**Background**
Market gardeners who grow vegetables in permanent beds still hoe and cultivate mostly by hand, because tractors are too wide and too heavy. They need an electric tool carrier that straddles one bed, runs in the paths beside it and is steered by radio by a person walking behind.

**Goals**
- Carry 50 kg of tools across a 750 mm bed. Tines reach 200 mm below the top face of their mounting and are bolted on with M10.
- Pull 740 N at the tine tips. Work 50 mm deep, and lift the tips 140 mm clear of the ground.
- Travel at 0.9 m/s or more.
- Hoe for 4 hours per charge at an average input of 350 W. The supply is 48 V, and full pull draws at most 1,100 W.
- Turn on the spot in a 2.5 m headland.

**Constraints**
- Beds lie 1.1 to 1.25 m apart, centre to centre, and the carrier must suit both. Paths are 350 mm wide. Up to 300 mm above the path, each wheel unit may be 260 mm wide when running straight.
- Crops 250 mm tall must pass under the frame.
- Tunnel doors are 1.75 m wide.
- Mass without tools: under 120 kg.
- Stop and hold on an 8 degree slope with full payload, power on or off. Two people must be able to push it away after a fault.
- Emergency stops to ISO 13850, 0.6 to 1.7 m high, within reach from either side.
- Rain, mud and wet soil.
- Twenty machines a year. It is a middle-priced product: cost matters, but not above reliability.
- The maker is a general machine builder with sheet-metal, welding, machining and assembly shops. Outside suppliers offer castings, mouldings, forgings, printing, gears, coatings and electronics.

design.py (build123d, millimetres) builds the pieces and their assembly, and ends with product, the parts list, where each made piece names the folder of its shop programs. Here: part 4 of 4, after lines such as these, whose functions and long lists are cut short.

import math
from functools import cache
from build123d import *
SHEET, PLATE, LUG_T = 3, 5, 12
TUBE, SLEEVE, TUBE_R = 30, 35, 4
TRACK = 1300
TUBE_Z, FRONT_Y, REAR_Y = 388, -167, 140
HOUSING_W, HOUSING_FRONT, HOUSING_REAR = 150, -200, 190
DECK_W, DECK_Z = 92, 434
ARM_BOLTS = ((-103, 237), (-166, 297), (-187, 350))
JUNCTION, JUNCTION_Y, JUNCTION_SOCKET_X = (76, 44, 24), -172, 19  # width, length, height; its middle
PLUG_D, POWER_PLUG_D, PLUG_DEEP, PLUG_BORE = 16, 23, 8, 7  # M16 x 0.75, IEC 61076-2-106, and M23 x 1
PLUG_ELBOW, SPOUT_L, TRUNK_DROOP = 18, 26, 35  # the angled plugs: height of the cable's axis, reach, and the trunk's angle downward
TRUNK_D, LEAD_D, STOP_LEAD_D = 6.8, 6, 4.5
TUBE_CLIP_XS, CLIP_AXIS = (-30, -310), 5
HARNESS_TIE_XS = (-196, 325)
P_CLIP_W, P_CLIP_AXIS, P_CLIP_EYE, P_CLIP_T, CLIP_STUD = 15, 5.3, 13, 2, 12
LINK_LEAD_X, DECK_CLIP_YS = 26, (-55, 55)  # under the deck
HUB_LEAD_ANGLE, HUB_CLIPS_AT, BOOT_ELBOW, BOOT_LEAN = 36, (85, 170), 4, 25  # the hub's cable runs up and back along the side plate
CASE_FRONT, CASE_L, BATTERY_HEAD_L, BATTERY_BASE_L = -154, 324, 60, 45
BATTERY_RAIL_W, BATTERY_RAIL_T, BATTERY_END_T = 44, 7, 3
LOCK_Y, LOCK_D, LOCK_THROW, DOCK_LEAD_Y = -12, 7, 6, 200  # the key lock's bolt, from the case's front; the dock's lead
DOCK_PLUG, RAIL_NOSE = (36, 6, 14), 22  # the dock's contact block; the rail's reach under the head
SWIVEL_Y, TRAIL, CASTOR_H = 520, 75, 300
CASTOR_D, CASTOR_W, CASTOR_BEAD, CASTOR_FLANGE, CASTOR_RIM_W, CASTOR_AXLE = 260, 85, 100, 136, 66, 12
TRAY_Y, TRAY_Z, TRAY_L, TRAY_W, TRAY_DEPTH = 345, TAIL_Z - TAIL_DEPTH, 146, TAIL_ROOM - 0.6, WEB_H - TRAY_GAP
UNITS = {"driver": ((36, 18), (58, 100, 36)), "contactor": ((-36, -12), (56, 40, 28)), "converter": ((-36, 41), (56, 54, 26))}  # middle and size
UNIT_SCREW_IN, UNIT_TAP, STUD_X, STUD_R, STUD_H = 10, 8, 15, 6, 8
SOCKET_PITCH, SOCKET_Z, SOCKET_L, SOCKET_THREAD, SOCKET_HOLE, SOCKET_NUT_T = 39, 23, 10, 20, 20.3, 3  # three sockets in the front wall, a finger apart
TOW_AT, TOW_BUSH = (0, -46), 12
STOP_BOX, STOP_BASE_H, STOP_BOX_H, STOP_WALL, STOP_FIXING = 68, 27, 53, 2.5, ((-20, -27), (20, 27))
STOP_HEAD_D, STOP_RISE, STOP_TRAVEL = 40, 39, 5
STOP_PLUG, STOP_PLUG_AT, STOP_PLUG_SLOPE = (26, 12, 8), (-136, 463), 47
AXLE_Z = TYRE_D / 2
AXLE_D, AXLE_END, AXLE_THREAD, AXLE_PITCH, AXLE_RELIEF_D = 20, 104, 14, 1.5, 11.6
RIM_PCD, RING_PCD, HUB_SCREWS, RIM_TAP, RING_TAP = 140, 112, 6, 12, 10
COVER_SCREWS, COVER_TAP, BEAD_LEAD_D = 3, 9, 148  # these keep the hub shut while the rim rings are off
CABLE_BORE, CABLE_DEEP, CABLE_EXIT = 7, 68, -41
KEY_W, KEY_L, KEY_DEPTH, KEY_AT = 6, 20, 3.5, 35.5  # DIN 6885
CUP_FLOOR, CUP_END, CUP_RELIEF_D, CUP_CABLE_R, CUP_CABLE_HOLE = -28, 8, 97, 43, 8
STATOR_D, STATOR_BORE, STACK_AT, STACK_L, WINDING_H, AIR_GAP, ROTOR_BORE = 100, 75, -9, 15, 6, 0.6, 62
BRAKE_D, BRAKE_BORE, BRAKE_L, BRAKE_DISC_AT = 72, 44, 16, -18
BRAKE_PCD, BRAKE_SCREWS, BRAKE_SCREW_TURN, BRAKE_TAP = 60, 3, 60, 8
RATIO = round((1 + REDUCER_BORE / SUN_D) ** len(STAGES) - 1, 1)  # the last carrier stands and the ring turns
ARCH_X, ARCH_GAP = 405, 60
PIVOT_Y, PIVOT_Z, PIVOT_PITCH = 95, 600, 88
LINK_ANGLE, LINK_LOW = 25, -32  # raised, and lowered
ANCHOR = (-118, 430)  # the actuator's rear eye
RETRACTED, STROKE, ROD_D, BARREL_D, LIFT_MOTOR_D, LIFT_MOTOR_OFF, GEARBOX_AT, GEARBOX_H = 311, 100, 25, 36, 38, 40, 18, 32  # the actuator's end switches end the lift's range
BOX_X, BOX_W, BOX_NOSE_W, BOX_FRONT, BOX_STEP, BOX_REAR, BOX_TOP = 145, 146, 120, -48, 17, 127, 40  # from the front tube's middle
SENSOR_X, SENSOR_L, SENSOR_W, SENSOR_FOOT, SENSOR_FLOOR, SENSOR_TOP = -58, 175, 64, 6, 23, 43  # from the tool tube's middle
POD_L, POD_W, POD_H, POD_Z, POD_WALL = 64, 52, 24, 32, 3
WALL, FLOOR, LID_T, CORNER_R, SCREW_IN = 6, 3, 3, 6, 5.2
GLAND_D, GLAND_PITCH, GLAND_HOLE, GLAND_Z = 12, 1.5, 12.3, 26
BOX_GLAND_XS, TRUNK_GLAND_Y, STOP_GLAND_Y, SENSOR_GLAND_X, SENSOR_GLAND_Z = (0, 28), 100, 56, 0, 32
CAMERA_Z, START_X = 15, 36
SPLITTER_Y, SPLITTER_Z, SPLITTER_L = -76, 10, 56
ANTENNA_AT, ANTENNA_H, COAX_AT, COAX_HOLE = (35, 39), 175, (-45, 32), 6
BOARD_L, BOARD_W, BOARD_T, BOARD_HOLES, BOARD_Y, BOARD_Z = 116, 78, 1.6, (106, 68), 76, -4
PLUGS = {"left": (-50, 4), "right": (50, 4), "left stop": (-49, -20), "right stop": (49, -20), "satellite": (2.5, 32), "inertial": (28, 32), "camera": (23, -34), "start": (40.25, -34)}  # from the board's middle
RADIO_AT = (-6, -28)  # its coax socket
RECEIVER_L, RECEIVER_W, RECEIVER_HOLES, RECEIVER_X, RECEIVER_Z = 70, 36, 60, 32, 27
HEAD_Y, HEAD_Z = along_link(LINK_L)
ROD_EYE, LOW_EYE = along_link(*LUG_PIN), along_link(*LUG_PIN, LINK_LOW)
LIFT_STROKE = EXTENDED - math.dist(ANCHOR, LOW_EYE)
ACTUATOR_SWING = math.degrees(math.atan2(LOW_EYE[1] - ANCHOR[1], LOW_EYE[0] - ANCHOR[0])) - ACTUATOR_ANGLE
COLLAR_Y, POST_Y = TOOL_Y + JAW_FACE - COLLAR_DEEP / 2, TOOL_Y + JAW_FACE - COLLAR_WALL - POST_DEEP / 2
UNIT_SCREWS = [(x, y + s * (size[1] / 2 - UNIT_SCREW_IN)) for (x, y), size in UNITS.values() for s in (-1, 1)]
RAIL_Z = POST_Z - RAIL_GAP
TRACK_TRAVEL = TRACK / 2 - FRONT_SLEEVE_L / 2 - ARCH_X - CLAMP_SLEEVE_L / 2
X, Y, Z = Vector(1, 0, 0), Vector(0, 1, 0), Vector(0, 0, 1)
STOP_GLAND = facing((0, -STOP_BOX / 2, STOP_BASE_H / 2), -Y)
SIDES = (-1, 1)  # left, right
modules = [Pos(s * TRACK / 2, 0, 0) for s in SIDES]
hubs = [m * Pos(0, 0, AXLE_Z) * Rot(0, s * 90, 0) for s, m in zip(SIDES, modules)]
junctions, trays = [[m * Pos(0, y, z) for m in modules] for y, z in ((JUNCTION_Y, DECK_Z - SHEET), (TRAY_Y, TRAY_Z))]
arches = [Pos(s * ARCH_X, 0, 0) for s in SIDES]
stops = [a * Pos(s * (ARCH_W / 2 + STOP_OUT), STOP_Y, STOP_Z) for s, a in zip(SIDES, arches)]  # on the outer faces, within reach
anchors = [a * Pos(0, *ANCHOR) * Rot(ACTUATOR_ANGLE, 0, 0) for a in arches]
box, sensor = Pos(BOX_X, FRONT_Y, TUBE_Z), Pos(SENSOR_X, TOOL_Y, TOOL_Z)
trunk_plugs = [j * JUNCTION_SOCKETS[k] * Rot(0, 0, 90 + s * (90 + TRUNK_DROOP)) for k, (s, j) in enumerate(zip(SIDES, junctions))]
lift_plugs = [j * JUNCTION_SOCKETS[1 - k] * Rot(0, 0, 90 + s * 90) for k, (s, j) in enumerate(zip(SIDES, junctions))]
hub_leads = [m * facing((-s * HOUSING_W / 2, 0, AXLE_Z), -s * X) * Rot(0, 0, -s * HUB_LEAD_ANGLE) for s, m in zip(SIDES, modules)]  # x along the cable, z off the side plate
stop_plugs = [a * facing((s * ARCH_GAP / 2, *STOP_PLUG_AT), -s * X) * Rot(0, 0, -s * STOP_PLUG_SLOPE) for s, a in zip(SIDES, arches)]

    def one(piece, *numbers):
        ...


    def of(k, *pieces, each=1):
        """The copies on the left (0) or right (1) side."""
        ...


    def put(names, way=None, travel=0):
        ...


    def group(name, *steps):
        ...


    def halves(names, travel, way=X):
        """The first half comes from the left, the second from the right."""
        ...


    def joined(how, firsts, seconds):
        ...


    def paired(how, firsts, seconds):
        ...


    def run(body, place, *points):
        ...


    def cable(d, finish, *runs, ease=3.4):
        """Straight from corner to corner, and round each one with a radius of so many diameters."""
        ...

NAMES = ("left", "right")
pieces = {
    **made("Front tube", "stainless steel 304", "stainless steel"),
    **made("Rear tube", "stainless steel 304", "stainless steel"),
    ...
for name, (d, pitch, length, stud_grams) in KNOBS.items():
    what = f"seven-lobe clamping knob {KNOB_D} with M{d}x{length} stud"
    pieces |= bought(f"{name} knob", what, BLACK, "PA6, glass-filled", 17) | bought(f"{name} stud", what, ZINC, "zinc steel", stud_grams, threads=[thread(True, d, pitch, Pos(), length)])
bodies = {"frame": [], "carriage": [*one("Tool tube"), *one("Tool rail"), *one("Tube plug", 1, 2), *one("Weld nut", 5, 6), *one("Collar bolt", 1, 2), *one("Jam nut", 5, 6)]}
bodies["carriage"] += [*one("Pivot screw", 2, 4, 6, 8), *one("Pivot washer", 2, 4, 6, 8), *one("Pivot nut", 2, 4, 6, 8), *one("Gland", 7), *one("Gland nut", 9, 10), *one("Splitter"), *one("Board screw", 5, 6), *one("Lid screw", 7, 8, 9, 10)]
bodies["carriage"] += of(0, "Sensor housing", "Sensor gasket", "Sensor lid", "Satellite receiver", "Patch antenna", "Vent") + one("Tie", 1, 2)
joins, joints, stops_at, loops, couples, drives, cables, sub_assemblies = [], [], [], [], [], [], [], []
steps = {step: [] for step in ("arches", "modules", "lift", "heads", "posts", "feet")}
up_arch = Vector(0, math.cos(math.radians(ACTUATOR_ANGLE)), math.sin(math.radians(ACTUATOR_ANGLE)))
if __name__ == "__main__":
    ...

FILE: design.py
    for k, (s, side) in enumerate(zip(SIDES, NAMES)):
        module, wheel, rotor, fork, castor, button = (f"{side} {part}" for part in ("module", "wheel", "rotor", "fork", "castor", "stop button"))
        lower, upper, actuator, ram = (f"{side} {part}" for part in ("lower link", "upper link", "actuator", "ram"))
        out, x, arch_x = s * X, s * TRACK / 2, s * ARCH_X
        pack, lock = f"{side} battery", f"{side} battery lock"
        dock, cells = of(k, "Battery rail", "Battery base"), of(k, "Battery case", "Battery head", "Battery end", "Battery cells", "Battery monitor")
        tray_units, unit_screws = of(k, "Motor driver", "Contactor", "Converter", "Tow switch"), of(k, "Unit screw", each=len(UNIT_SCREWS))
        sockets, socket_nuts, tray_posts = of(k, "Power socket", "Hub socket", "Link socket"), of(k, "Socket nut", each=3), of(k, "Tray post", each=2)
        stator, reducer = of(k, "Stator stack", "Stator windings", "Hall board"), of(k, "Reducer sun", "Reducer carrier", "Reducer ring")
        inner_6804, outer_6804, inner_6004, outer_6004, seals = (of(k, piece, each=2) for piece in ("Rotor bearing inner", "Rotor bearing outer", "Wheel bearing inner", "Wheel bearing outer", "Shaft seal"))
        covers, rim_screws, cover_screws = of(k, "Drive cover", "Inner cover"), of(k, "Rim screw", each=2 * HUB_SCREWS), of(k, "Cover screw", each=2 * COVER_SCREWS)
        front_nut, arch_rear_nut, collar_nut, rear_nut, arch_front_nut = (one("Weld nut", n + k) for n in range(1, 10, 2))
        arch_sleeves, plugs, tray_plugs = one("Clamp sleeve", 1 + k, 3 + k), one("Plug", 1 + k, 3 + k), of(k, "Power plug", "Hub plug", "Link plug")
        arch_plates, head_plates, ears, keys = (of(k, piece, each=2) for piece in ("Arch plate", "Head plate", "Foot ear", "Key"))
        webs, gussets, cover_rings, rim_rings, u_bolts = (of(k, piece, each=2) for piece in ("Castor web", "Castor gusset", "Cover ring", "Rim ring", "U-bolt"))
        side_clips, deck_clips = ([of(n, piece, each=2) for piece in ("Clip stud", "P-clip", "Clip washer", "Clip nut")] for n in (k, k + 2))
        axle, housing, tail = of(k, "Axle"), of(k, "Housing left", "Housing right"), of(k, "Tail")

        bodies[module] = [*housing, *tail, *axle, *dock, *tray_units, *unit_screws, *sockets, *socket_nuts, *tray_posts, *stator, *inner_6804, *inner_6004, *keys, *front_nut, *rear_nut, *plugs, *tray_plugs, *webs, *gussets, *sum(side_clips + deck_clips, [])]
        bodies[module] += of(k, "Front sleeve", "Rear sleeve", "Clamp bolt", "Jam nut", "Clamp knob", "Clamp stud", "Junction box", "Tray", "Switch nut", "Cable boot", "Shim", "Stator cup", "Brake body", "Encoder head", "Bearing spacer", "Reducer carrier", "Castor seat", "Castor plate")
        bodies[module] += of(k, "Torque arm", "Axle washer", "Axle nut", "Tail spacer", "Tail bolt", "Tail nut", "Junction screw", "Dock screw", "Tray screw", each=2) + of(k, "Brake screw", each=BRAKE_SCREWS)
        bodies[module] += of(k, "Battery screw", "Tail washer", "Castor bolt", "Castor nut", each=4) + of(k, "Arm screw", each=2 * len(ARM_BOLTS))
        bodies[pack], bodies[lock] = cells, of(k, "Battery bolt")
        bodies[wheel] = of(k, "Hub drum", "Drive tyre", "Reducer ring") + covers + outer_6004 + seals + cover_rings + rim_rings + rim_screws + cover_screws + of(k, "Ring screw", "Sealing washer", each=HUB_SCREWS)
        bodies[rotor] = of(k, "Rotor sleeve", "Motor rotor", "Encoder ring", "Brake disc", "Reducer sun") + outer_6804
        bodies[fork], bodies[castor], bodies[button] = of(k, "Castor fork"), of(k, "Castor rim", "Castor tyre"), of(k, "Stop head")
        bodies[lower] = of(k, "Lower link", "Lift lug", "Lug bush") + of(k, "Lug sleeve", "Lug bolt", "Pivot tube", each=2) + of(k, "Pivot bush", each=4)
        bodies[upper] = of(k, "Upper link") + of(k + 2, "Pivot tube", each=2) + of(k + 2, "Pivot bush", each=4)
        bodies[actuator], bodies[ram] = of(k, "Actuator housing", "Actuator motor"), of(k, "Actuator rod", "Rod screw") + of(k + 8, "Pivot washer", "Pivot nut")
        bodies["carriage"] += head_plates + ears + of(k, "Head seat", "Post sleeve", "Post cap", "Post collar", "Post", "Post plug", "Post knob", "Post stud", "Knob spacer", "Foot weld nut", "Foot knob", "Foot stud", "Foot sleeve", "Foot bolt", "Foot nut")
        bodies["carriage"] += u_bolts + of(k, "U-bolt washer", "U-bolt nut", each=4) + of(k, "Cap screw", "Collar screw", "Plate washer", "Plate bolt", each=2) + of(k, "Foot plate")

        joins += [[*housing, "weld"]] + joined("weld", housing, of(k, "Front sleeve", "Rear sleeve")) + joined("weld", gussets, tail + webs + of(k, "Castor seat")) + joined("weld", tail, webs + tray_posts)
        joins += joined("weld", [housing[1 - k]], side_clips[0]) + joined("weld", housing[1:], deck_clips[0])
        joins += joined("weld", arch_plates, arch_sleeves) + joined("weld", of(k, "Anchor lug"), arch_sleeves[:1]) + joined("weld", of(k, "Stop shelf"), [arch_plates[k]]) + joined("weld", head_plates, of(k, "Head seat"))
        joins += joined("weld", of(k, "Post sleeve"), of(k, "Post collar")) + joined("weld", one("Tool rail"), ears) + joined("weld", ears[1:], of(k, "Foot weld nut"))
        joins += paired("weld", front_nut + rear_nut + arch_front_nut + arch_rear_nut + collar_nut, of(k, "Front sleeve", "Rear sleeve") + arch_sleeves + of(k, "Post collar"))
        joins += joined("press", axle, of(k, "Stator cup")) + joined("press", of(k, "Rotor sleeve"), outer_6804) + [[*of(k, "Lift lug", "Lug bush"), "press"]]
        joins += paired("press", covers * 2, outer_6004 + seals) + paired("press", of(k, "Drive tyre", "Tube plug", "Post plug"), of(k, "Hub drum") + one("Tool tube") + of(k, "Post"))
        joins += paired("glue", of(k, "Stator stack", "Motor rotor", "Encoder ring", "Encoder head", "Stop plug"), of(k, "Stator cup", "Rotor sleeve", "Rotor sleeve", "Brake body") + [arch_plates[k]])
        joins += joined("press", of(k, "Battery case"), of(k, "Battery head", "Battery end"))  # the battery's maker also screws them on
        joins += paired("press", one("Tube insert", 1 + k, 3 + k), one("Rear tube") + one("Front tube"))

        inward = [-TRACK_TRAVEL, 0] if k else [0, TRACK_TRAVEL]
        joints += [
            {"name": f"{side} track", "type": "slide", "on": "frame", "moves": module, "at": [x, FRONT_Y, TUBE_Z], "axis": list(X), "range": inward, "holds_by": of(k, "Clamp stud") + one("Rear tube")},  # the bolt under the front tube holds it too
            {"name": button, "type": "slide", "on": "frame", "moves": button, "at": list((stops[k] * Pos(0, 0, STOP_BOX_H)).position), "axis": list(Z), "range": [-STOP_TRAVEL, 0], "holds_by": of(k, "Stop body", "Stop head")},
            {"name": pack, "type": "slide", "on": module, "moves": pack, "at": [x, CASE_FRONT, DECK_Z + BATTERY_RAIL_T], "axis": list(-Y), "range": [0, RAIL_NOSE + CASE_L], "comes_out": True, "after": {lock: LOCK_THROW}, "holds_by": of(k, "Battery bolt", "Battery rail")},
            {"name": lock, "type": "slide", "on": pack, "moves": lock, "at": [x, CASE_FRONT + LOCK_Y, DECK_Z + BATTERY_RAIL_T], "axis": list(Z), "range": [0, LOCK_THROW], "holds_by": of(k, "Battery head", "Battery bolt")},
            {"name": wheel, "type": "hinge", "on": module, "moves": wheel, "at": [x, 0, AXLE_Z], "axis": list(X)},
            {"name": rotor, "type": "hinge", "on": module, "moves": rotor, "at": [x, 0, AXLE_Z], "axis": list(X)},
            {"name": f"{side} swivel", "type": "hinge", "on": module, "moves": fork, "at": [x, SWIVEL_Y, CASTOR_H], "axis": list(Z)},
            {"name": castor, "type": "hinge", "on": fork, "moves": castor, "at": [x, SWIVEL_Y + TRAIL, CASTOR_D / 2], "axis": list(X)},
            {"name": lower, "type": "hinge", "on": "frame", "moves": lower, "at": [arch_x, PIVOT_Y, PIVOT_Z], "axis": list(X), "range": [LINK_LOW - LINK_ANGLE, 0]},
            {"name": upper, "type": "hinge", "on": "frame", "moves": upper, "at": [arch_x, PIVOT_Y, PIVOT_Z + PIVOT_PITCH], "axis": list(X), "range": [LINK_LOW - LINK_ANGLE, 0]},
            {"name": actuator, "type": "hinge", "on": "frame", "moves": actuator, "at": [arch_x, *ANCHOR], "axis": list(X), "range": [ACTUATOR_SWING, 0]},
            {"name": ram, "type": "slide", "on": actuator, "moves": ram, "at": [arch_x, *ROD_EYE], "axis": list(up_arch), "range": [-LIFT_STROKE, 0]},
        ]
        stops_at += [
            {"joint": f"{side} track", "at": 0, "between": of(k, "Front sleeve") + (one("Corner bumper") if k else one("Stop plate", 3))},
            {"joint": f"{side} track", "at": -s * TRACK_TRAVEL, "between": of(k, "Front sleeve") + arch_sleeves[:1]},
        ]
        loops += [{"between": [ram, lower], "at": [arch_x, *ROD_EYE], "axis": list(X)}, {"between": [upper, "carriage"], "at": [arch_x, HEAD_Y, HEAD_Z + PIVOT_PITCH], "axis": list(X)}]
        couples += [{"follows": rotor, "drive": wheel, "ratio": -RATIO, "between": of(k, "Reducer sun", "Reducer ring"), "unit": True}]
        # The castors lift above about 30 N m a wheel of braking. The brake gives 24 N m, which holds 155 kg on 10 degrees;
        # the driver allows 24 N m too in braking and in reverse, ramps at 1 m/s2, and cuts its torque back from 110 C in the winding
        drives += [
            {"joint": wheel, "by": of(k, "Stator stack", "Motor rotor"), "rated": 65, "peak": 120, "speed": 337, "brake": True},
            {"joint": ram, "by": of(k, "Actuator housing", "Actuator rod"), "rated": 2500, "peak": 2500, "speed": 4, "brake": True},  # its screw locks itself, with no brake, and the Hall counts keep both rams in step
        ]

        sub_assemblies += [
            group(f"{side} rotor set", put(of(k, "Rotor sleeve")), put(of(k, "Motor rotor"), -out, 50), put(of(k, "Encoder ring"), -out, 40), put([inner_6804[0], outer_6804[0]], -out, 20), put(of(k, "Bearing spacer"), out, 50), put([inner_6804[1], outer_6804[1]], out, 20)),
            *[group(f"{side} cover {n + 1}", put([covers[n]]), put([seals[n]], way, 45), put([inner_6004[n], outer_6004[n]], way, 40), put([cover_rings[n]], way, 15)) for n, way in enumerate((-out, out))],
            group(
                f"{side} hub",
                put(axle),
                put(of(k, "Stator cup"), out, 150),
                put(of(k, "Brake body", "Brake disc"), out, 140),
                put(of(k, "Brake screw", each=BRAKE_SCREWS), -out, 80),
                put(of(k, "Encoder head"), out, 120),
                put(stator, out, 130),
                put([f"@{side} rotor set"], out, 140),
                *[{"put": [key], "path": [list(way * KEY_W * Y), list(80 * out)]} for key, way in zip(keys, SIDES)],
                put(reducer, out, 100),
                put([f"@{side} cover 1"], out, 80),
                put(of(k, "Sealing washer", each=HUB_SCREWS), out, 60),
                put(of(k, "Ring screw", each=HUB_SCREWS), out, 70),
                put(of(k, "Hub drum"), -out, 150),
                put(cover_screws[:COVER_SCREWS], out, 80),
                put(of(k, "Shim"), -out, 70),
                put([f"@{side} cover 2"], -out, 90),
                put(cover_screws[COVER_SCREWS:], -out, 80),
                put(of(k, "Drive tyre"), out, 160),
                put(rim_rings[:1], out, 80),
                put(rim_rings[1:], -out, 80),
                put(rim_screws[:HUB_SCREWS], out, 80),
                put(rim_screws[HUB_SCREWS:], -out, 80),
                *halves(of(k, "Torque arm", each=2), 45),
                *halves(of(k, "Axle washer", each=2), 35),
                *halves(of(k, "Axle nut", each=2), 35),  # run on loosely: they stay on the axle when the wheel drops out of its slots
                put(of(k, "Cable boot"), -out, 20),
            ),
            group(f"{side} tray", put(of(k, "Tray")), put(sockets, -Y, 15), put(socket_nuts, Y, 10), put(tray_units, Z, 50), put(unit_screws + of(k, "Switch nut"), -Z, 30)),
            group(
                f"{side} tail",
                put(tail),
                put(webs + tray_posts, -Z, 50),
                put(gussets, -Z, 100),
                put(of(k, "Castor seat"), -Z, 30),
                put(of(k, "Castor plate", "Castor fork", "Castor rim", "Castor tyre"), -Z, 30),
                *[{"put": [bolt], "path": [[0, 0, 26], [way * 50, 0, 0]]} for bolt, way in zip(of(k, "Castor bolt", each=4), (-1, -1, 1, 1))],
                put(of(k, "Castor nut", each=4), -Z, 25),
            ),
            group(
                module,
                put(housing[:1]),
                put(housing[1:], X, 20),
                put(of(k, "Front sleeve", "Rear sleeve"), -out, 200),
                put(front_nut, -Z, 240),
                put(rear_nut, Z, 40),
                *[put(pair, -Z, 310) for pair in deck_clips],
                put(side_clips[0], -out, 20),
                put(of(k, "Junction box"), -Y, 60),
                put(of(k, "Junction screw", each=2), Z, 20),
                put(dock + cells + bodies[lock], Z, 30),
                put(of(k, "Battery screw", each=4) + of(k, "Dock screw", each=2), -Z, 310),
                put([f"@{side} tail"], Y, 100),
                put(one("Tail spacer", 2 * k + 2), -Z, 240),
                put(one("Tail spacer", 2 * k + 1), -Z, 200),
                *halves(of(k, "Tail washer", each=4), 15),
                put(of(k, "Tail bolt", each=2), -X, 180),
                put(of(k, "Tail nut", each=2), X, 25),
                put([f"@{side} hub"], -Z, 360),
                *halves(of(k, "Arm screw", each=2 * len(ARM_BOLTS)), 20),
                *[put(pair, -out, 20) for pair in side_clips[1:]],
                put([f"@{side} tray"], -Z, 60),
                put(of(k, "Tray screw", each=2), -Z, 25),
                {"put": tray_plugs, "path": [[0, -PLUG_DEEP - 2, 0], [0, 0, -80]]},
                put(plugs, -Y, 30),
            ),
            group(f"{side} arch", put(arch_sleeves), put(of(k, "Anchor lug"), Z, 50), *halves(arch_plates, 20), put(arch_front_nut + arch_rear_nut, -Z, 25), put(of(k, "Stop shelf"), out, 20)),
            group(f"{side} head", put(of(k, "Head seat")), *halves(head_plates, 20)),
            group(f"{side} post clamp", put(of(k, "Post sleeve")), put(of(k, "Post collar"), -Y, 20), put(collar_nut, -X, 25)),
            group(f"{side} post", put(of(k, "Post")), put(of(k, "Post plug"), Z, 20), put(of(k, "Foot sleeve"), X, 40)),
            group(f"{side} track bolt", put(of(k, "Clamp bolt")), put(of(k, "Jam nut"), Z, 20)),
            group(f"{side} arch bolt", put(of(k + 2, "Clamp bolt")), put(of(k + 2, "Jam nut"), Z, 20)),
            group(f"{side} collar bolt", put(of(k, "Collar bolt")), put(of(k + 4, "Jam nut"), X, 55)),
        ]
        for link, n, piece in ((lower, k, "Lower link"), (upper, k + 2, "Upper link")):
            tubes, bushes = of(n, "Pivot tube", each=2), of(n, "Pivot bush", each=4)
            joins += joined("weld", of(k, piece), tubes) + paired("press", sorted(tubes * 2), bushes)
            square = Vector(0, -math.sin(math.radians(LINK_ANGLE)), math.cos(math.radians(LINK_ANGLE)))
            lug_steps = [put(of(k, "Lift lug"), -square, 30), put(of(k, "Lug bush"), X, 35), put(of(k, "Lug sleeve", each=2), square, 30), put(of(k, "Lug bolt", each=2), square, 50)] if link == lower else []
            sub_assemblies += [group(link, put(of(k, piece)), put(tubes, X, 70), put(bushes[::2], X, 20), put(bushes[1::2], -X, 20), *lug_steps)]

        steps["arches"] += [put([f"@{side} arch"], out, 420), put([f"@{side} arch bolt"], -Z, 30), put(one("Clamp knob", 3 + k) + one("Clamp stud", 3 + k), -Z, 30)]
        steps["modules"] += [put([f"@{module}"], out, 240), put([f"@{side} track bolt"], -Z, 30), put(of(k, "Clamp knob", "Clamp stud"), Z, 30), put(one("Tube insert", 1 + k, 3 + k), out, 30)]
        steps["lift"] += [
            put(of(k, "Actuator housing", "Actuator motor", "Actuator rod"), X.cross(up_arch), 200),
            put(of(k, "Anchor pin"), -out, 80),
            put(of(k, "Pin clip", each=2), -Y, 80),
            put([f"@{lower}"], up_arch, 160),
            put([f"@{upper}"], Z, 70),
            put(one("Pivot screw", 2 * k + 1, 2 * k + 5) + of(k, "Rod screw"), -X, 95),
            put(one("Pivot washer", 2 * k + 1, 2 * k + 5, k + 9), X, 20),
            put(one("Pivot nut", 2 * k + 1, 2 * k + 5, k + 9), X, 20),
            put(of(k, "Stop base"), Z, 20),
            put(of(k, "Stop screw", each=2), Z, 40),
            put(one("Gland", 8 + k), -Y, 20),
            put(of(k, "Stop body", "Stop head", "Stop contacts"), Z, 40),
            put(of(k, "Stop plug"), -Y, 60),
        ]
        steps["heads"] += [
            put([f"@{side} post clamp"], -Z, 50),
            put(of(k, "Post cap"), Z, 30),
            put(of(k, "Cap screw", each=2) + of(k, "Knob spacer"), Z, 30),
            put(of(k, "Post knob", "Post stud"), Z, 45),
            put([f"@{side} head"], out, 100),
            put(u_bolts, -Y, 90),
            put(of(k, "U-bolt washer", each=4), Y, 25),
            put(of(k, "U-bolt nut", each=4), Y, 25),
            put(of(k, "Tube plug"), out, 20),
        ]
        steps["posts"] += [put([f"@{side} post"], -Z, 80), put([f"@{side} collar bolt"], -X, 55), put(of(k, "Collar screw", each=2), -Y, 20)]
        steps["feet"] += [put(of(k, "Foot bolt"), -X, 65), put(of(k, "Foot nut"), X, 25), put(of(k, "Foot knob", "Foot stud"), X, 60)]

        # Module harness
        m, hub, inner = modules[k], hubs[k], -s
        tray, (driver, contactor, converter) = trays[k], UNITS.values()
        wall_y, stud_z, front_y = SHEET + 2 * SOCKET_NUT_T - TRAY_L / 2, SHEET + contactor[1][2] + STUD_H / 2, driver[0][1] - driver[1][1] / 2
        (live_x, stud_y), switched_x = (contactor[0][0] - STUD_X, contactor[0][1]), contactor[0][0] + STUD_X
        plug_y, plug_z, deck_z = TRAY_Y - TRAY_L / 2 - SOCKET_L, TRAY_Z + SOCKET_Z, DECK_Z - SHEET - P_CLIP_AXIS
        elbow = AXLE_END - HOUSING_W / 2 + BOOT_ELBOW
        on_plate = (elbow - P_CLIP_AXIS) / math.tan(math.radians(BOOT_LEAN))
        cables += [
            cable(LEAD_D, "black rubber", run(module, m, (0, DOCK_LEAD_Y, DECK_Z + 10), (0, DOCK_LEAD_Y, 402), (-SOCKET_PITCH, DOCK_LEAD_Y - 5, plug_z), (-SOCKET_PITCH, plug_y, plug_z))),
            cable(LEAD_D, "black rubber", run(module, m, (LINK_LEAD_X, JUNCTION_Y + JUNCTION[1] / 2, deck_z), (LINK_LEAD_X, 160, deck_z), (10, 196, plug_z), (0, 222, plug_z), (0, plug_y, plug_z))),
            cable(LEAD_D, "black rubber", run(module, hub, (0, 0, -48), (0, 0, -AXLE_END - BOOT_ELBOW + 1))),
            cable(LEAD_D, "black rubber", run(module, hub_leads[k], (elbow * 0.2, 0, elbow * (1 - 0.2 * math.tan(math.radians(BOOT_LEAN)))), (on_plate - 4, 0, P_CLIP_AXIS), (250, 0, P_CLIP_AXIS)), run(module, m, (SOCKET_PITCH, 197, 320), (SOCKET_PITCH, 195, plug_z), (SOCKET_PITCH, plug_y, plug_z))),
            # on the tray: battery to contactor and converter, contactor to driver, driver to hub; link to driver, coil, converter and tow switch
            cable(4, "red rubber", run(module, tray, (-SOCKET_PITCH, wall_y, SOCKET_Z), (-SOCKET_PITCH, wall_y + 8, SOCKET_Z), (live_x, wall_y + 28, stud_z), (live_x, stud_y - STUD_R, stud_z))),
            cable(3, "red rubber", run(module, tray, (live_x, stud_y + STUD_R, stud_z), (live_x, converter[0][1] - 10, stud_z + 1), (live_x + 1, converter[0][1], SHEET + converter[1][2]))),
            cable(4, "red rubber", run(module, tray, (switched_x, stud_y - STUD_R, stud_z), (switched_x, front_y - 15, stud_z), (22, front_y - 15, stud_z - 3), (22, front_y, stud_z - 3))),
            cable(LEAD_D, "black rubber", run(module, tray, (SOCKET_PITCH, front_y, SOCKET_Z), (SOCKET_PITCH, wall_y, SOCKET_Z))),
            *[cable(2, "grey plastic", run(module, tray, (s * 5, wall_y, SOCKET_Z), (s * 5, wall_y + 6, SOCKET_Z), (s * 16, front_y - 8, SOCKET_Z), (s * 16, front_y, SOCKET_Z))) for s in SIDES],
            cable(2, "grey plastic", run(module, tray, (0, wall_y, SOCKET_Z + 5), (0, wall_y + 10, SOCKET_Z + 5), (-10, front_y - 2, stud_z + 3), (-10, converter[0][1] - 12, stud_z + 3), (-14, converter[0][1], SHEET + converter[1][2]))),
            cable(2, "grey plastic", run(module, tray, (0, wall_y, SOCKET_Z), (*TOW_AT, SOCKET_Z), (*TOW_AT, SHEET + 13))),
            *[cable(1.6, finish, run(module, hub, (0, y, -48), (0, y, CABLE_EXIT), (CUP_CABLE_R, y, CABLE_EXIT), (CUP_CABLE_R, y, STACK_AT - WINDING_H))) for y, finish in ((-1.7, "yellow plastic"), (0, "blue plastic"), (1.7, "green plastic"))],
            cable(1.2, "red plastic", run(module, hub, (1.6, 0, -48), (1.6, 0, CABLE_EXIT - 1.6), (CUP_CABLE_R + 2, 0, CABLE_EXIT - 1.6), (CUP_CABLE_R + 2, 0, -24), (CUP_CABLE_R - 1, -6, -20), (BRAKE_D / 2 - 1.5, -10, -20))),
            cable(1, "grey plastic", run(module, hub, (-1.6, 0, -48), (-1.6, 0, CABLE_EXIT + 1.6), (CUP_CABLE_R - 2, 0, CABLE_EXIT + 1.6), (CUP_CABLE_R - 2, 0, -26), (BRAKE_D / 2 - 2, 0, -20), (BRAKE_D / 2 - 2, 0, -13), (BRAKE_BORE / 2 + 6, 0, -13))),
            cable(5, "black rubber", run(actuator, anchors[k], (0, GEARBOX_AT + 16, LIFT_MOTOR_OFF + 21), (0, GEARBOX_AT + 16, LIFT_MOTOR_OFF + 50)), run("frame", Pos(), (s * (ARCH_X + 58), -140, 510), (s * (ARCH_X + 58), -140, 430), (s * (ARCH_X + 80), -206, 415)), run(module, lift_plugs[k], (SPOUT_L + 45, 0, PLUG_ELBOW), (SPOUT_L - 8, 0, PLUG_ELBOW)), ease=6),
        ]

    # Harness between the modules, the control box and the sensor housing
    plug_z, side_tip, rear_tip, radio_y = BOARD_Z + BOARD_T + 7, BOX_W / 2 + 22, BOX_REAR + 22, BOARD_Y + RADIO_AT[1]
    fork_at = (SENSOR_GLAND_X, SPLITTER_Y, SPLITTER_Z - SPLITTER_L + 8)

    def behind_tube(rise):
        """Through the clips and the tie."""
        y = FRONT_Y + TUBE / 2 + CLIP_AXIS
        return run("frame", Pos(), (TUBE_CLIP_XS[0] + 25, y, TUBE_Z + rise), (TUBE_CLIP_XS[-1] - 22, y, TUBE_Z + rise))

    def into_trunk_plug(k):
        return run(f"{NAMES[k]} module", trunk_plugs[k], (SPOUT_L + 30, 0, PLUG_ELBOW), (SPOUT_L - 8, 0, PLUG_ELBOW))

    def up_to_stop_plug(k):
        return run("frame", arches[k], (SIDES[k] * 26, -122, 382), (SIDES[k] * 26, -141, 412)) + run("frame", stop_plugs[k], (-36, 0, STOP_PLUG[2] / 2), (-STOP_PLUG[0] / 2, 0, STOP_PLUG[2] / 2))

    tied_y, tied_x = -TUBE / 2 - CLIP_AXIS, HARNESS_TIE_XS[1] - BOX_X
    cables += [
        cable(TRUNK_D, "red rubber", run("frame", box, (BOX_W / 2 - 8, TRUNK_GLAND_Y, GLAND_Z), (side_tip + 26, TRUNK_GLAND_Y, GLAND_Z), (side_tip + 18, 55, GLAND_Z + 16), (side_tip - 8, -9, GLAND_Z + 4), (side_tip + 4, -40, -8), (tied_x - 28, tied_y, -2), (tied_x + 14, tied_y, -2), (tied_x + 44, -34, -6), (ARCH_X - BOX_X + 60, -34, -6)), run("right module", modules[1], (-95, -212, 384)), into_trunk_plug(1)),
        cable(TRUNK_D, "black rubber", run("frame", box, (8 - BOX_W / 2, TRUNK_GLAND_Y, GLAND_Z), (-side_tip - 26, TRUNK_GLAND_Y, GLAND_Z - 1), (-side_tip - 36, 60, 0)), behind_tube(-3.4), run("frame", arches[0], (42, -122, 370), (-45, -122, 370)), run("left module", modules[0], (150, -150, 360), (110, -210, 370)), into_trunk_plug(0)),
        cable(STOP_LEAD_D, "#e6e2da plastic", run("frame", box, (8 - BOX_W / 2, STOP_GLAND_Y, GLAND_Z), (-side_tip - 16, STOP_GLAND_Y, GLAND_Z)), behind_tube(3.4), run("frame", arches[0], (42, -122, 382)), up_to_stop_plug(0)),
        cable(STOP_LEAD_D, "#e6e2da plastic", run("frame", box, (BOX_W / 2 - 8, STOP_GLAND_Y, GLAND_Z), (side_tip + 30, STOP_GLAND_Y, GLAND_Z)), run("frame", arches[1], (-75, -122, 382)), up_to_stop_plug(1)),
        *[cable(STOP_LEAD_D, "#e6e2da plastic", run("frame", plug, (STOP_PLUG[0] / 2, 0, STOP_PLUG[2] / 2), (34, 0, STOP_PLUG[2] / 2)), run("frame", arch, (s * 26, -99, 520), (s * 38.5, -74, 547), (s * 38.5, -40, 548), (s * 38.5, 55, 590)), run("frame", stop * STOP_GLAND, (0, 0, 48), (0, 0, 10 - STOP_BOX / 2))) for s, plug, arch, stop in zip(SIDES, stop_plugs, arches, stops)],
        cable(6, "#e6e2da plastic", run("carriage", sensor, (RECEIVER_X - 11, 0, SENSOR_GLAND_Z), (SENSOR_GLAND_X, 0, SENSOR_GLAND_Z), (SENSOR_GLAND_X, SPLITTER_Y, SENSOR_GLAND_Z), fork_at)),
        *[cable(4, "#e6e2da plastic", run("carriage", sensor, fork_at, (fork_at[0] + 4 * n - 2, fork_at[1], fork_at[2] - 25), (fork_at[0] + 25 + 30 * n, fork_at[1] - 8, fork_at[2] - 70)), run("frame", Pos(), (25 + 25 * n, 205, 485 + 10 * n), (205, 100, 458 + 6 * n), (260 + 20 * n, 50, 440)), run("frame", box, (x, rear_tip + 40, GLAND_Z), (x, rear_tip - 2, GLAND_Z)), ease=25) for n, x in enumerate(BOX_GLAND_XS)],
        cable(2.8, "black rubber", run("frame", box, (ANTENNA_AT[0] - 13, ANTENNA_AT[1], BOX_TOP + LID_T + 3), (-10, 14, BOX_TOP + LID_T + 6), (COAX_AT[0] + 16, COAX_AT[1] - 8, BOX_TOP + LID_T + 17), (*COAX_AT, BOX_TOP + LID_T + 17), (*COAX_AT, BOX_TOP - 12), (-20, 92, BOX_TOP - 8), (20, 92, BOX_TOP - 8), (20, radio_y, BOX_TOP - 8), (RADIO_AT[0], radio_y, BOX_TOP - 8), (RADIO_AT[0], radio_y, BOARD_Z + BOARD_T + 4))),  # its loop lets the lid lift off
        cable(2.8, "black rubber", run("carriage", sensor, (RECEIVER_X + 11, 5, RECEIVER_Z + 3.5), (RECEIVER_X + 20, 5, RECEIVER_Z + 3.5), (RECEIVER_X + 32, 8, POD_Z), (SENSOR_L / 2 + 8, 0, POD_Z), (SENSOR_L / 2 + POD_L / 2 - 12.5, 0, POD_Z - 4))),
    ]
    tails = {  # from the glands, the camera and the start button to their plugs on the board
        **{side: [(s * (BOX_W / 2 - 8), TRUNK_GLAND_Y, GLAND_Z), (PLUGS[side][0], TRUNK_GLAND_Y, GLAND_Z)] for s, side in zip(SIDES, NAMES)},
        **{f"{side} stop": [(s * (BOX_W / 2 - 8), STOP_GLAND_Y, GLAND_Z)] for s, side in zip(SIDES, NAMES)},
        **{name: [(x, rear_tip - 2, GLAND_Z)] for name, x in zip(("satellite", "inertial"), BOX_GLAND_XS)},
        **{name: [(x, BOX_FRONT + 18, CAMERA_Z), (x, BOX_FRONT + 27, CAMERA_Z + 11)] for name, x in (("camera", 0), ("start", START_X))},
    }
    for name, points in tails.items():
        x, y = PLUGS[name][0], BOARD_Y + PLUGS[name][1]
        cables += [cable(3, "grey plastic", run("frame", box, *points, (x, y, GLAND_Z), (x, y, plug_z)))]

    rear_pins = (2, 4, 6, 8)
    pod_reach = SENSOR_L / 2 + POD_L / 2 - RECEIVER_X

    product = {
        "name": "Electric tool carrier for vegetable beds",
        "yearly": 20,
        "pieces": pieces,
        "bodies": bodies,
        "joins": [
            *joins,
            ["Patch antenna-1", "Sensor housing-1", "glue"],
            ["Grommet-1", "Control lid-1", "snap"],
            *joined("press", one("Control box"), one("Strap insert", 1, 2, 3, 4)),  # melted in with a hot tip
            *joined("tie", one("Tie", 1, 2), of(0, "Sensor housing", "Tool tube")),
            *joined("glue", one("Cable clip", 1, 2), one("Front tube")),
            *joined("tie", one("Harness tie", 1, 2), one("Front tube")),
        ],
        "joints": [*joints, {"name": "carriage", "type": "hinge", "on": "left lower link", "moves": "carriage", "at": [-ARCH_X, HEAD_Y, HEAD_Z], "axis": list(X), "range": [0, LINK_ANGLE - LINK_LOW]}],
        "stops": stops_at,
        "loops": [*loops, {"between": ["right lower link", "carriage"], "at": [ARCH_X, HEAD_Y, HEAD_Z], "axis": list(X)}],
        "couples": couples,
        "drives": drives,
        "tools": [{"on": "Tool rail-1", "at": [0, POST_Y, RAIL_Z], "payload_kg": 50}],
        "rolls": {"along": [0, -1, 0], "wheels": [[f"{side} {wheel}", *of(k, tyre)] for k, side in enumerate(NAMES) for wheel, tyre in (("wheel", "Drive tyre"), ("castor", "Castor tyre"))]},
        # Supply rails
        #   48 V: each battery, 30 A fuse and key switch inside -> dock -> battery lead, M23 plug -> two-pole contactor 50 A -> red link -> motor driver, 20 A
        #   24 V, 6 A: a converter on each battery, ahead of its contactor -> link lead -> junction box -> trunk cable -> fuse 5 A and diode on the board; either one runs the machine
        #   5 V, 1 A and 3.3 V, 0.5 A: regulators on the control board
        #   Battery lead and red links are flat twins 2 x 2.5 mm2; each is drawn round, at its thickness
        #   The battery's plug has female contacts and the hub's male ones, so that neither fits the other's socket on the tray
        #   A battery is charged through the socket in its head, on the machine or off it
        # Loads and inputs, on each side; the trunk (J2, J3) has 14 cores of 0.25 mm2 and the link lead 12, with two each for 24 V and ground, 2.6 A a core at most
        #   hub motor, 11 A (21 A for seconds), its Hall sensors, encoder and thermistor: motor driver -> M23 plug -> hub cable, PTFE, 3 x 1 + 12 x 0.08 mm2, through the axle
        #   motor driver: CAN from the board -> trunk cable -> junction box -> link lead; the two drivers end the bus, each with its 120 ohm terminator switched in
        #   brake, 0.25 A: K1, and the board's switch Q1 behind K2 -> trunk cable -> link lead -> tow switch -> hub cable
        #   contactor coil, 0.1 A: K1, and Q2 behind K2 -> trunk cable -> link lead -> tow switch; its mirror contact reports back to the board
        #   tow switch: opens the coil's circuit and feeds the brake straight from its own module's converter; with no power at all, both brakes slip at 275 N of push
        #   lift actuator, 1.5 A, with its Hall sensor: K1 and bridge U5 or U6 -> trunk cable -> junction box -> actuator lead
        # Stop circuit: two channels, in cables of their own (J8, J9), through one contact of each station. One feeds relay K1 from 24 V, the other holds K2 to ground,
        #   so that a short between them blows fuse F2. Both relays latch, and only the start button (J1) resets them. The controller drives on only
        #   if both relays and both contactors had dropped, and it stops the machine at the hand controller's stop or after 0.5 s without radio
        # Satellite receiver and inertial unit: two pale cables to J4 and J5. Camera: J6. Radio: coax to the whip. There is no fan.
        # Keyed plugs on the board: stop stations JST XH 4-way, start XH 5-way, satellite XH 6-way, camera PH 4-way, inertial unit PH 5-way
        "cables": cables,
        # Each weldment is reamed and plated before anything else goes on it, and each cable is threaded before its plug goes on
        "order": [
            *sub_assemblies,
            group("tool tube", put(one("Tool tube")), *steps["heads"]),
            group("rail", put(one("Tool rail")), put(one("Foot ear", 1, 2, 3, 4), Z, 20), put(one("Foot weld nut", 1, 2), X, 20), put(one("Foot plate", 1, 2), -Z, 30), put(one("Plate washer", 1, 2, 3, 4), Z, 20), put(one("Plate bolt", 1, 2, 3, 4), Z, 20)),
            group("control lid", put(one("Control lid")), put(one("Antenna") + one("Grommet"), Z, 20), put(one("Antenna screw"), -Z, 20)),
            group(
                "control box",
                put(one("Control box")),
                put(of(0, "Strap insert", each=4), -Z, 20),
                put(one("Control board"), Z, 60),
                put(of(0, "Board screw", each=4), Z, 60),
                put(one("Gland nut", 1, 2), -Y, 12),
                *halves(one("Gland nut", 3, 4, 5, 6), 12, -X),
                put(one("Gland nut", 7, 8), Y, 12),
                put(one("Gland", 1, 2), Y, 20),
                *halves(one("Gland", 3, 4, 5, 6), 20),
                put(of(0, "Camera", "Start button"), -Y, 25),
                put(one("Control gasket"), Z, 20),
                put(["@control lid"], Z, 20),
                put(of(0, "Lid screw", each=6), Z, 20),
            ),
            group(
                "sensor",
                put(one("Sensor housing")),
                {"put": one("Patch antenna"), "path": [[0, 0, 3], [-pod_reach, 0, 0], [0, 0, 40]]},
                put(one("Satellite receiver"), Z, 40),
                put(one("Board screw", 5, 6), Z, 40),
                put(one("Gland nut", 9, 10), Y, 7),
                put(one("Gland", 7) + one("Vent"), -Y, 20),
                put(one("Sensor gasket"), Z, 20),
                put(one("Sensor lid"), Z, 20),
                put(one("Lid screw", 7, 8, 9, 10), Z, 20),
            ),
            put(of(0, "Front tube", "Rear tube")),
            *steps["arches"],
            *steps["modules"],
            put(one("Stop plate", 1, 3), -X, 20),
            put(one("Stop plate", 2) + one("Corner bumper"), X, 20),
            put(one("Bumper washer"), X, 40),
            put(one("End screw", 1, 3), -X, 25),
            put(one("End screw", 2, 4), X, 50),
            *steps["lift"],
            put(["@tool tube"], Y, 100),
            put(one("Pivot screw", *rear_pins), -X, 88),
            put(one("Pivot washer", *rear_pins), X, 20),
            put(one("Pivot nut", *rear_pins), X, 20),
            *steps["posts"],
            put(["@rail"], -Z, 100),
            *steps["feet"],
            put(["@control box"], Z, 50),
            put(["@sensor"], Z, 50),
            put(one("Splitter"), -Y, 30),
            put(one("Cable clip", 1, 2), Y, 20),
            {"put": of(0, "Tie", "Harness tie", each=2), "in_place": "tied"},
            put(one("Strap", 1, 2), -Z, 20),
            put(one("Strap screw", 1, 2, 3, 4), -Z, 20),
        ],
        "show": [
            {"move": {"left ram": -LIFT_STROKE}, "seconds": 1.5},
            {"move": {"roll": 1100}, "seconds": 2.5, "steady": True},
            {"move": {"left ram": 0}, "seconds": 1.5},
            {"move": {"left swivel": 40, "right swivel": 40}, "seconds": 0.8},
        ],
        "carries": [{"on": ["Tool rail-1"], "newtons": 500}],
        # The load is the rated pull of both wheels, on a tine 200 long
        "spec": {"grams": 105000, "volts": 48, "watts": 1100, "run_hours": 4, "loads": [{"on": "Tool rail-1", "newtons": 740, "way": list(Y), "at": [0, POST_Y, RAIL_Z - 200]}]},
    }
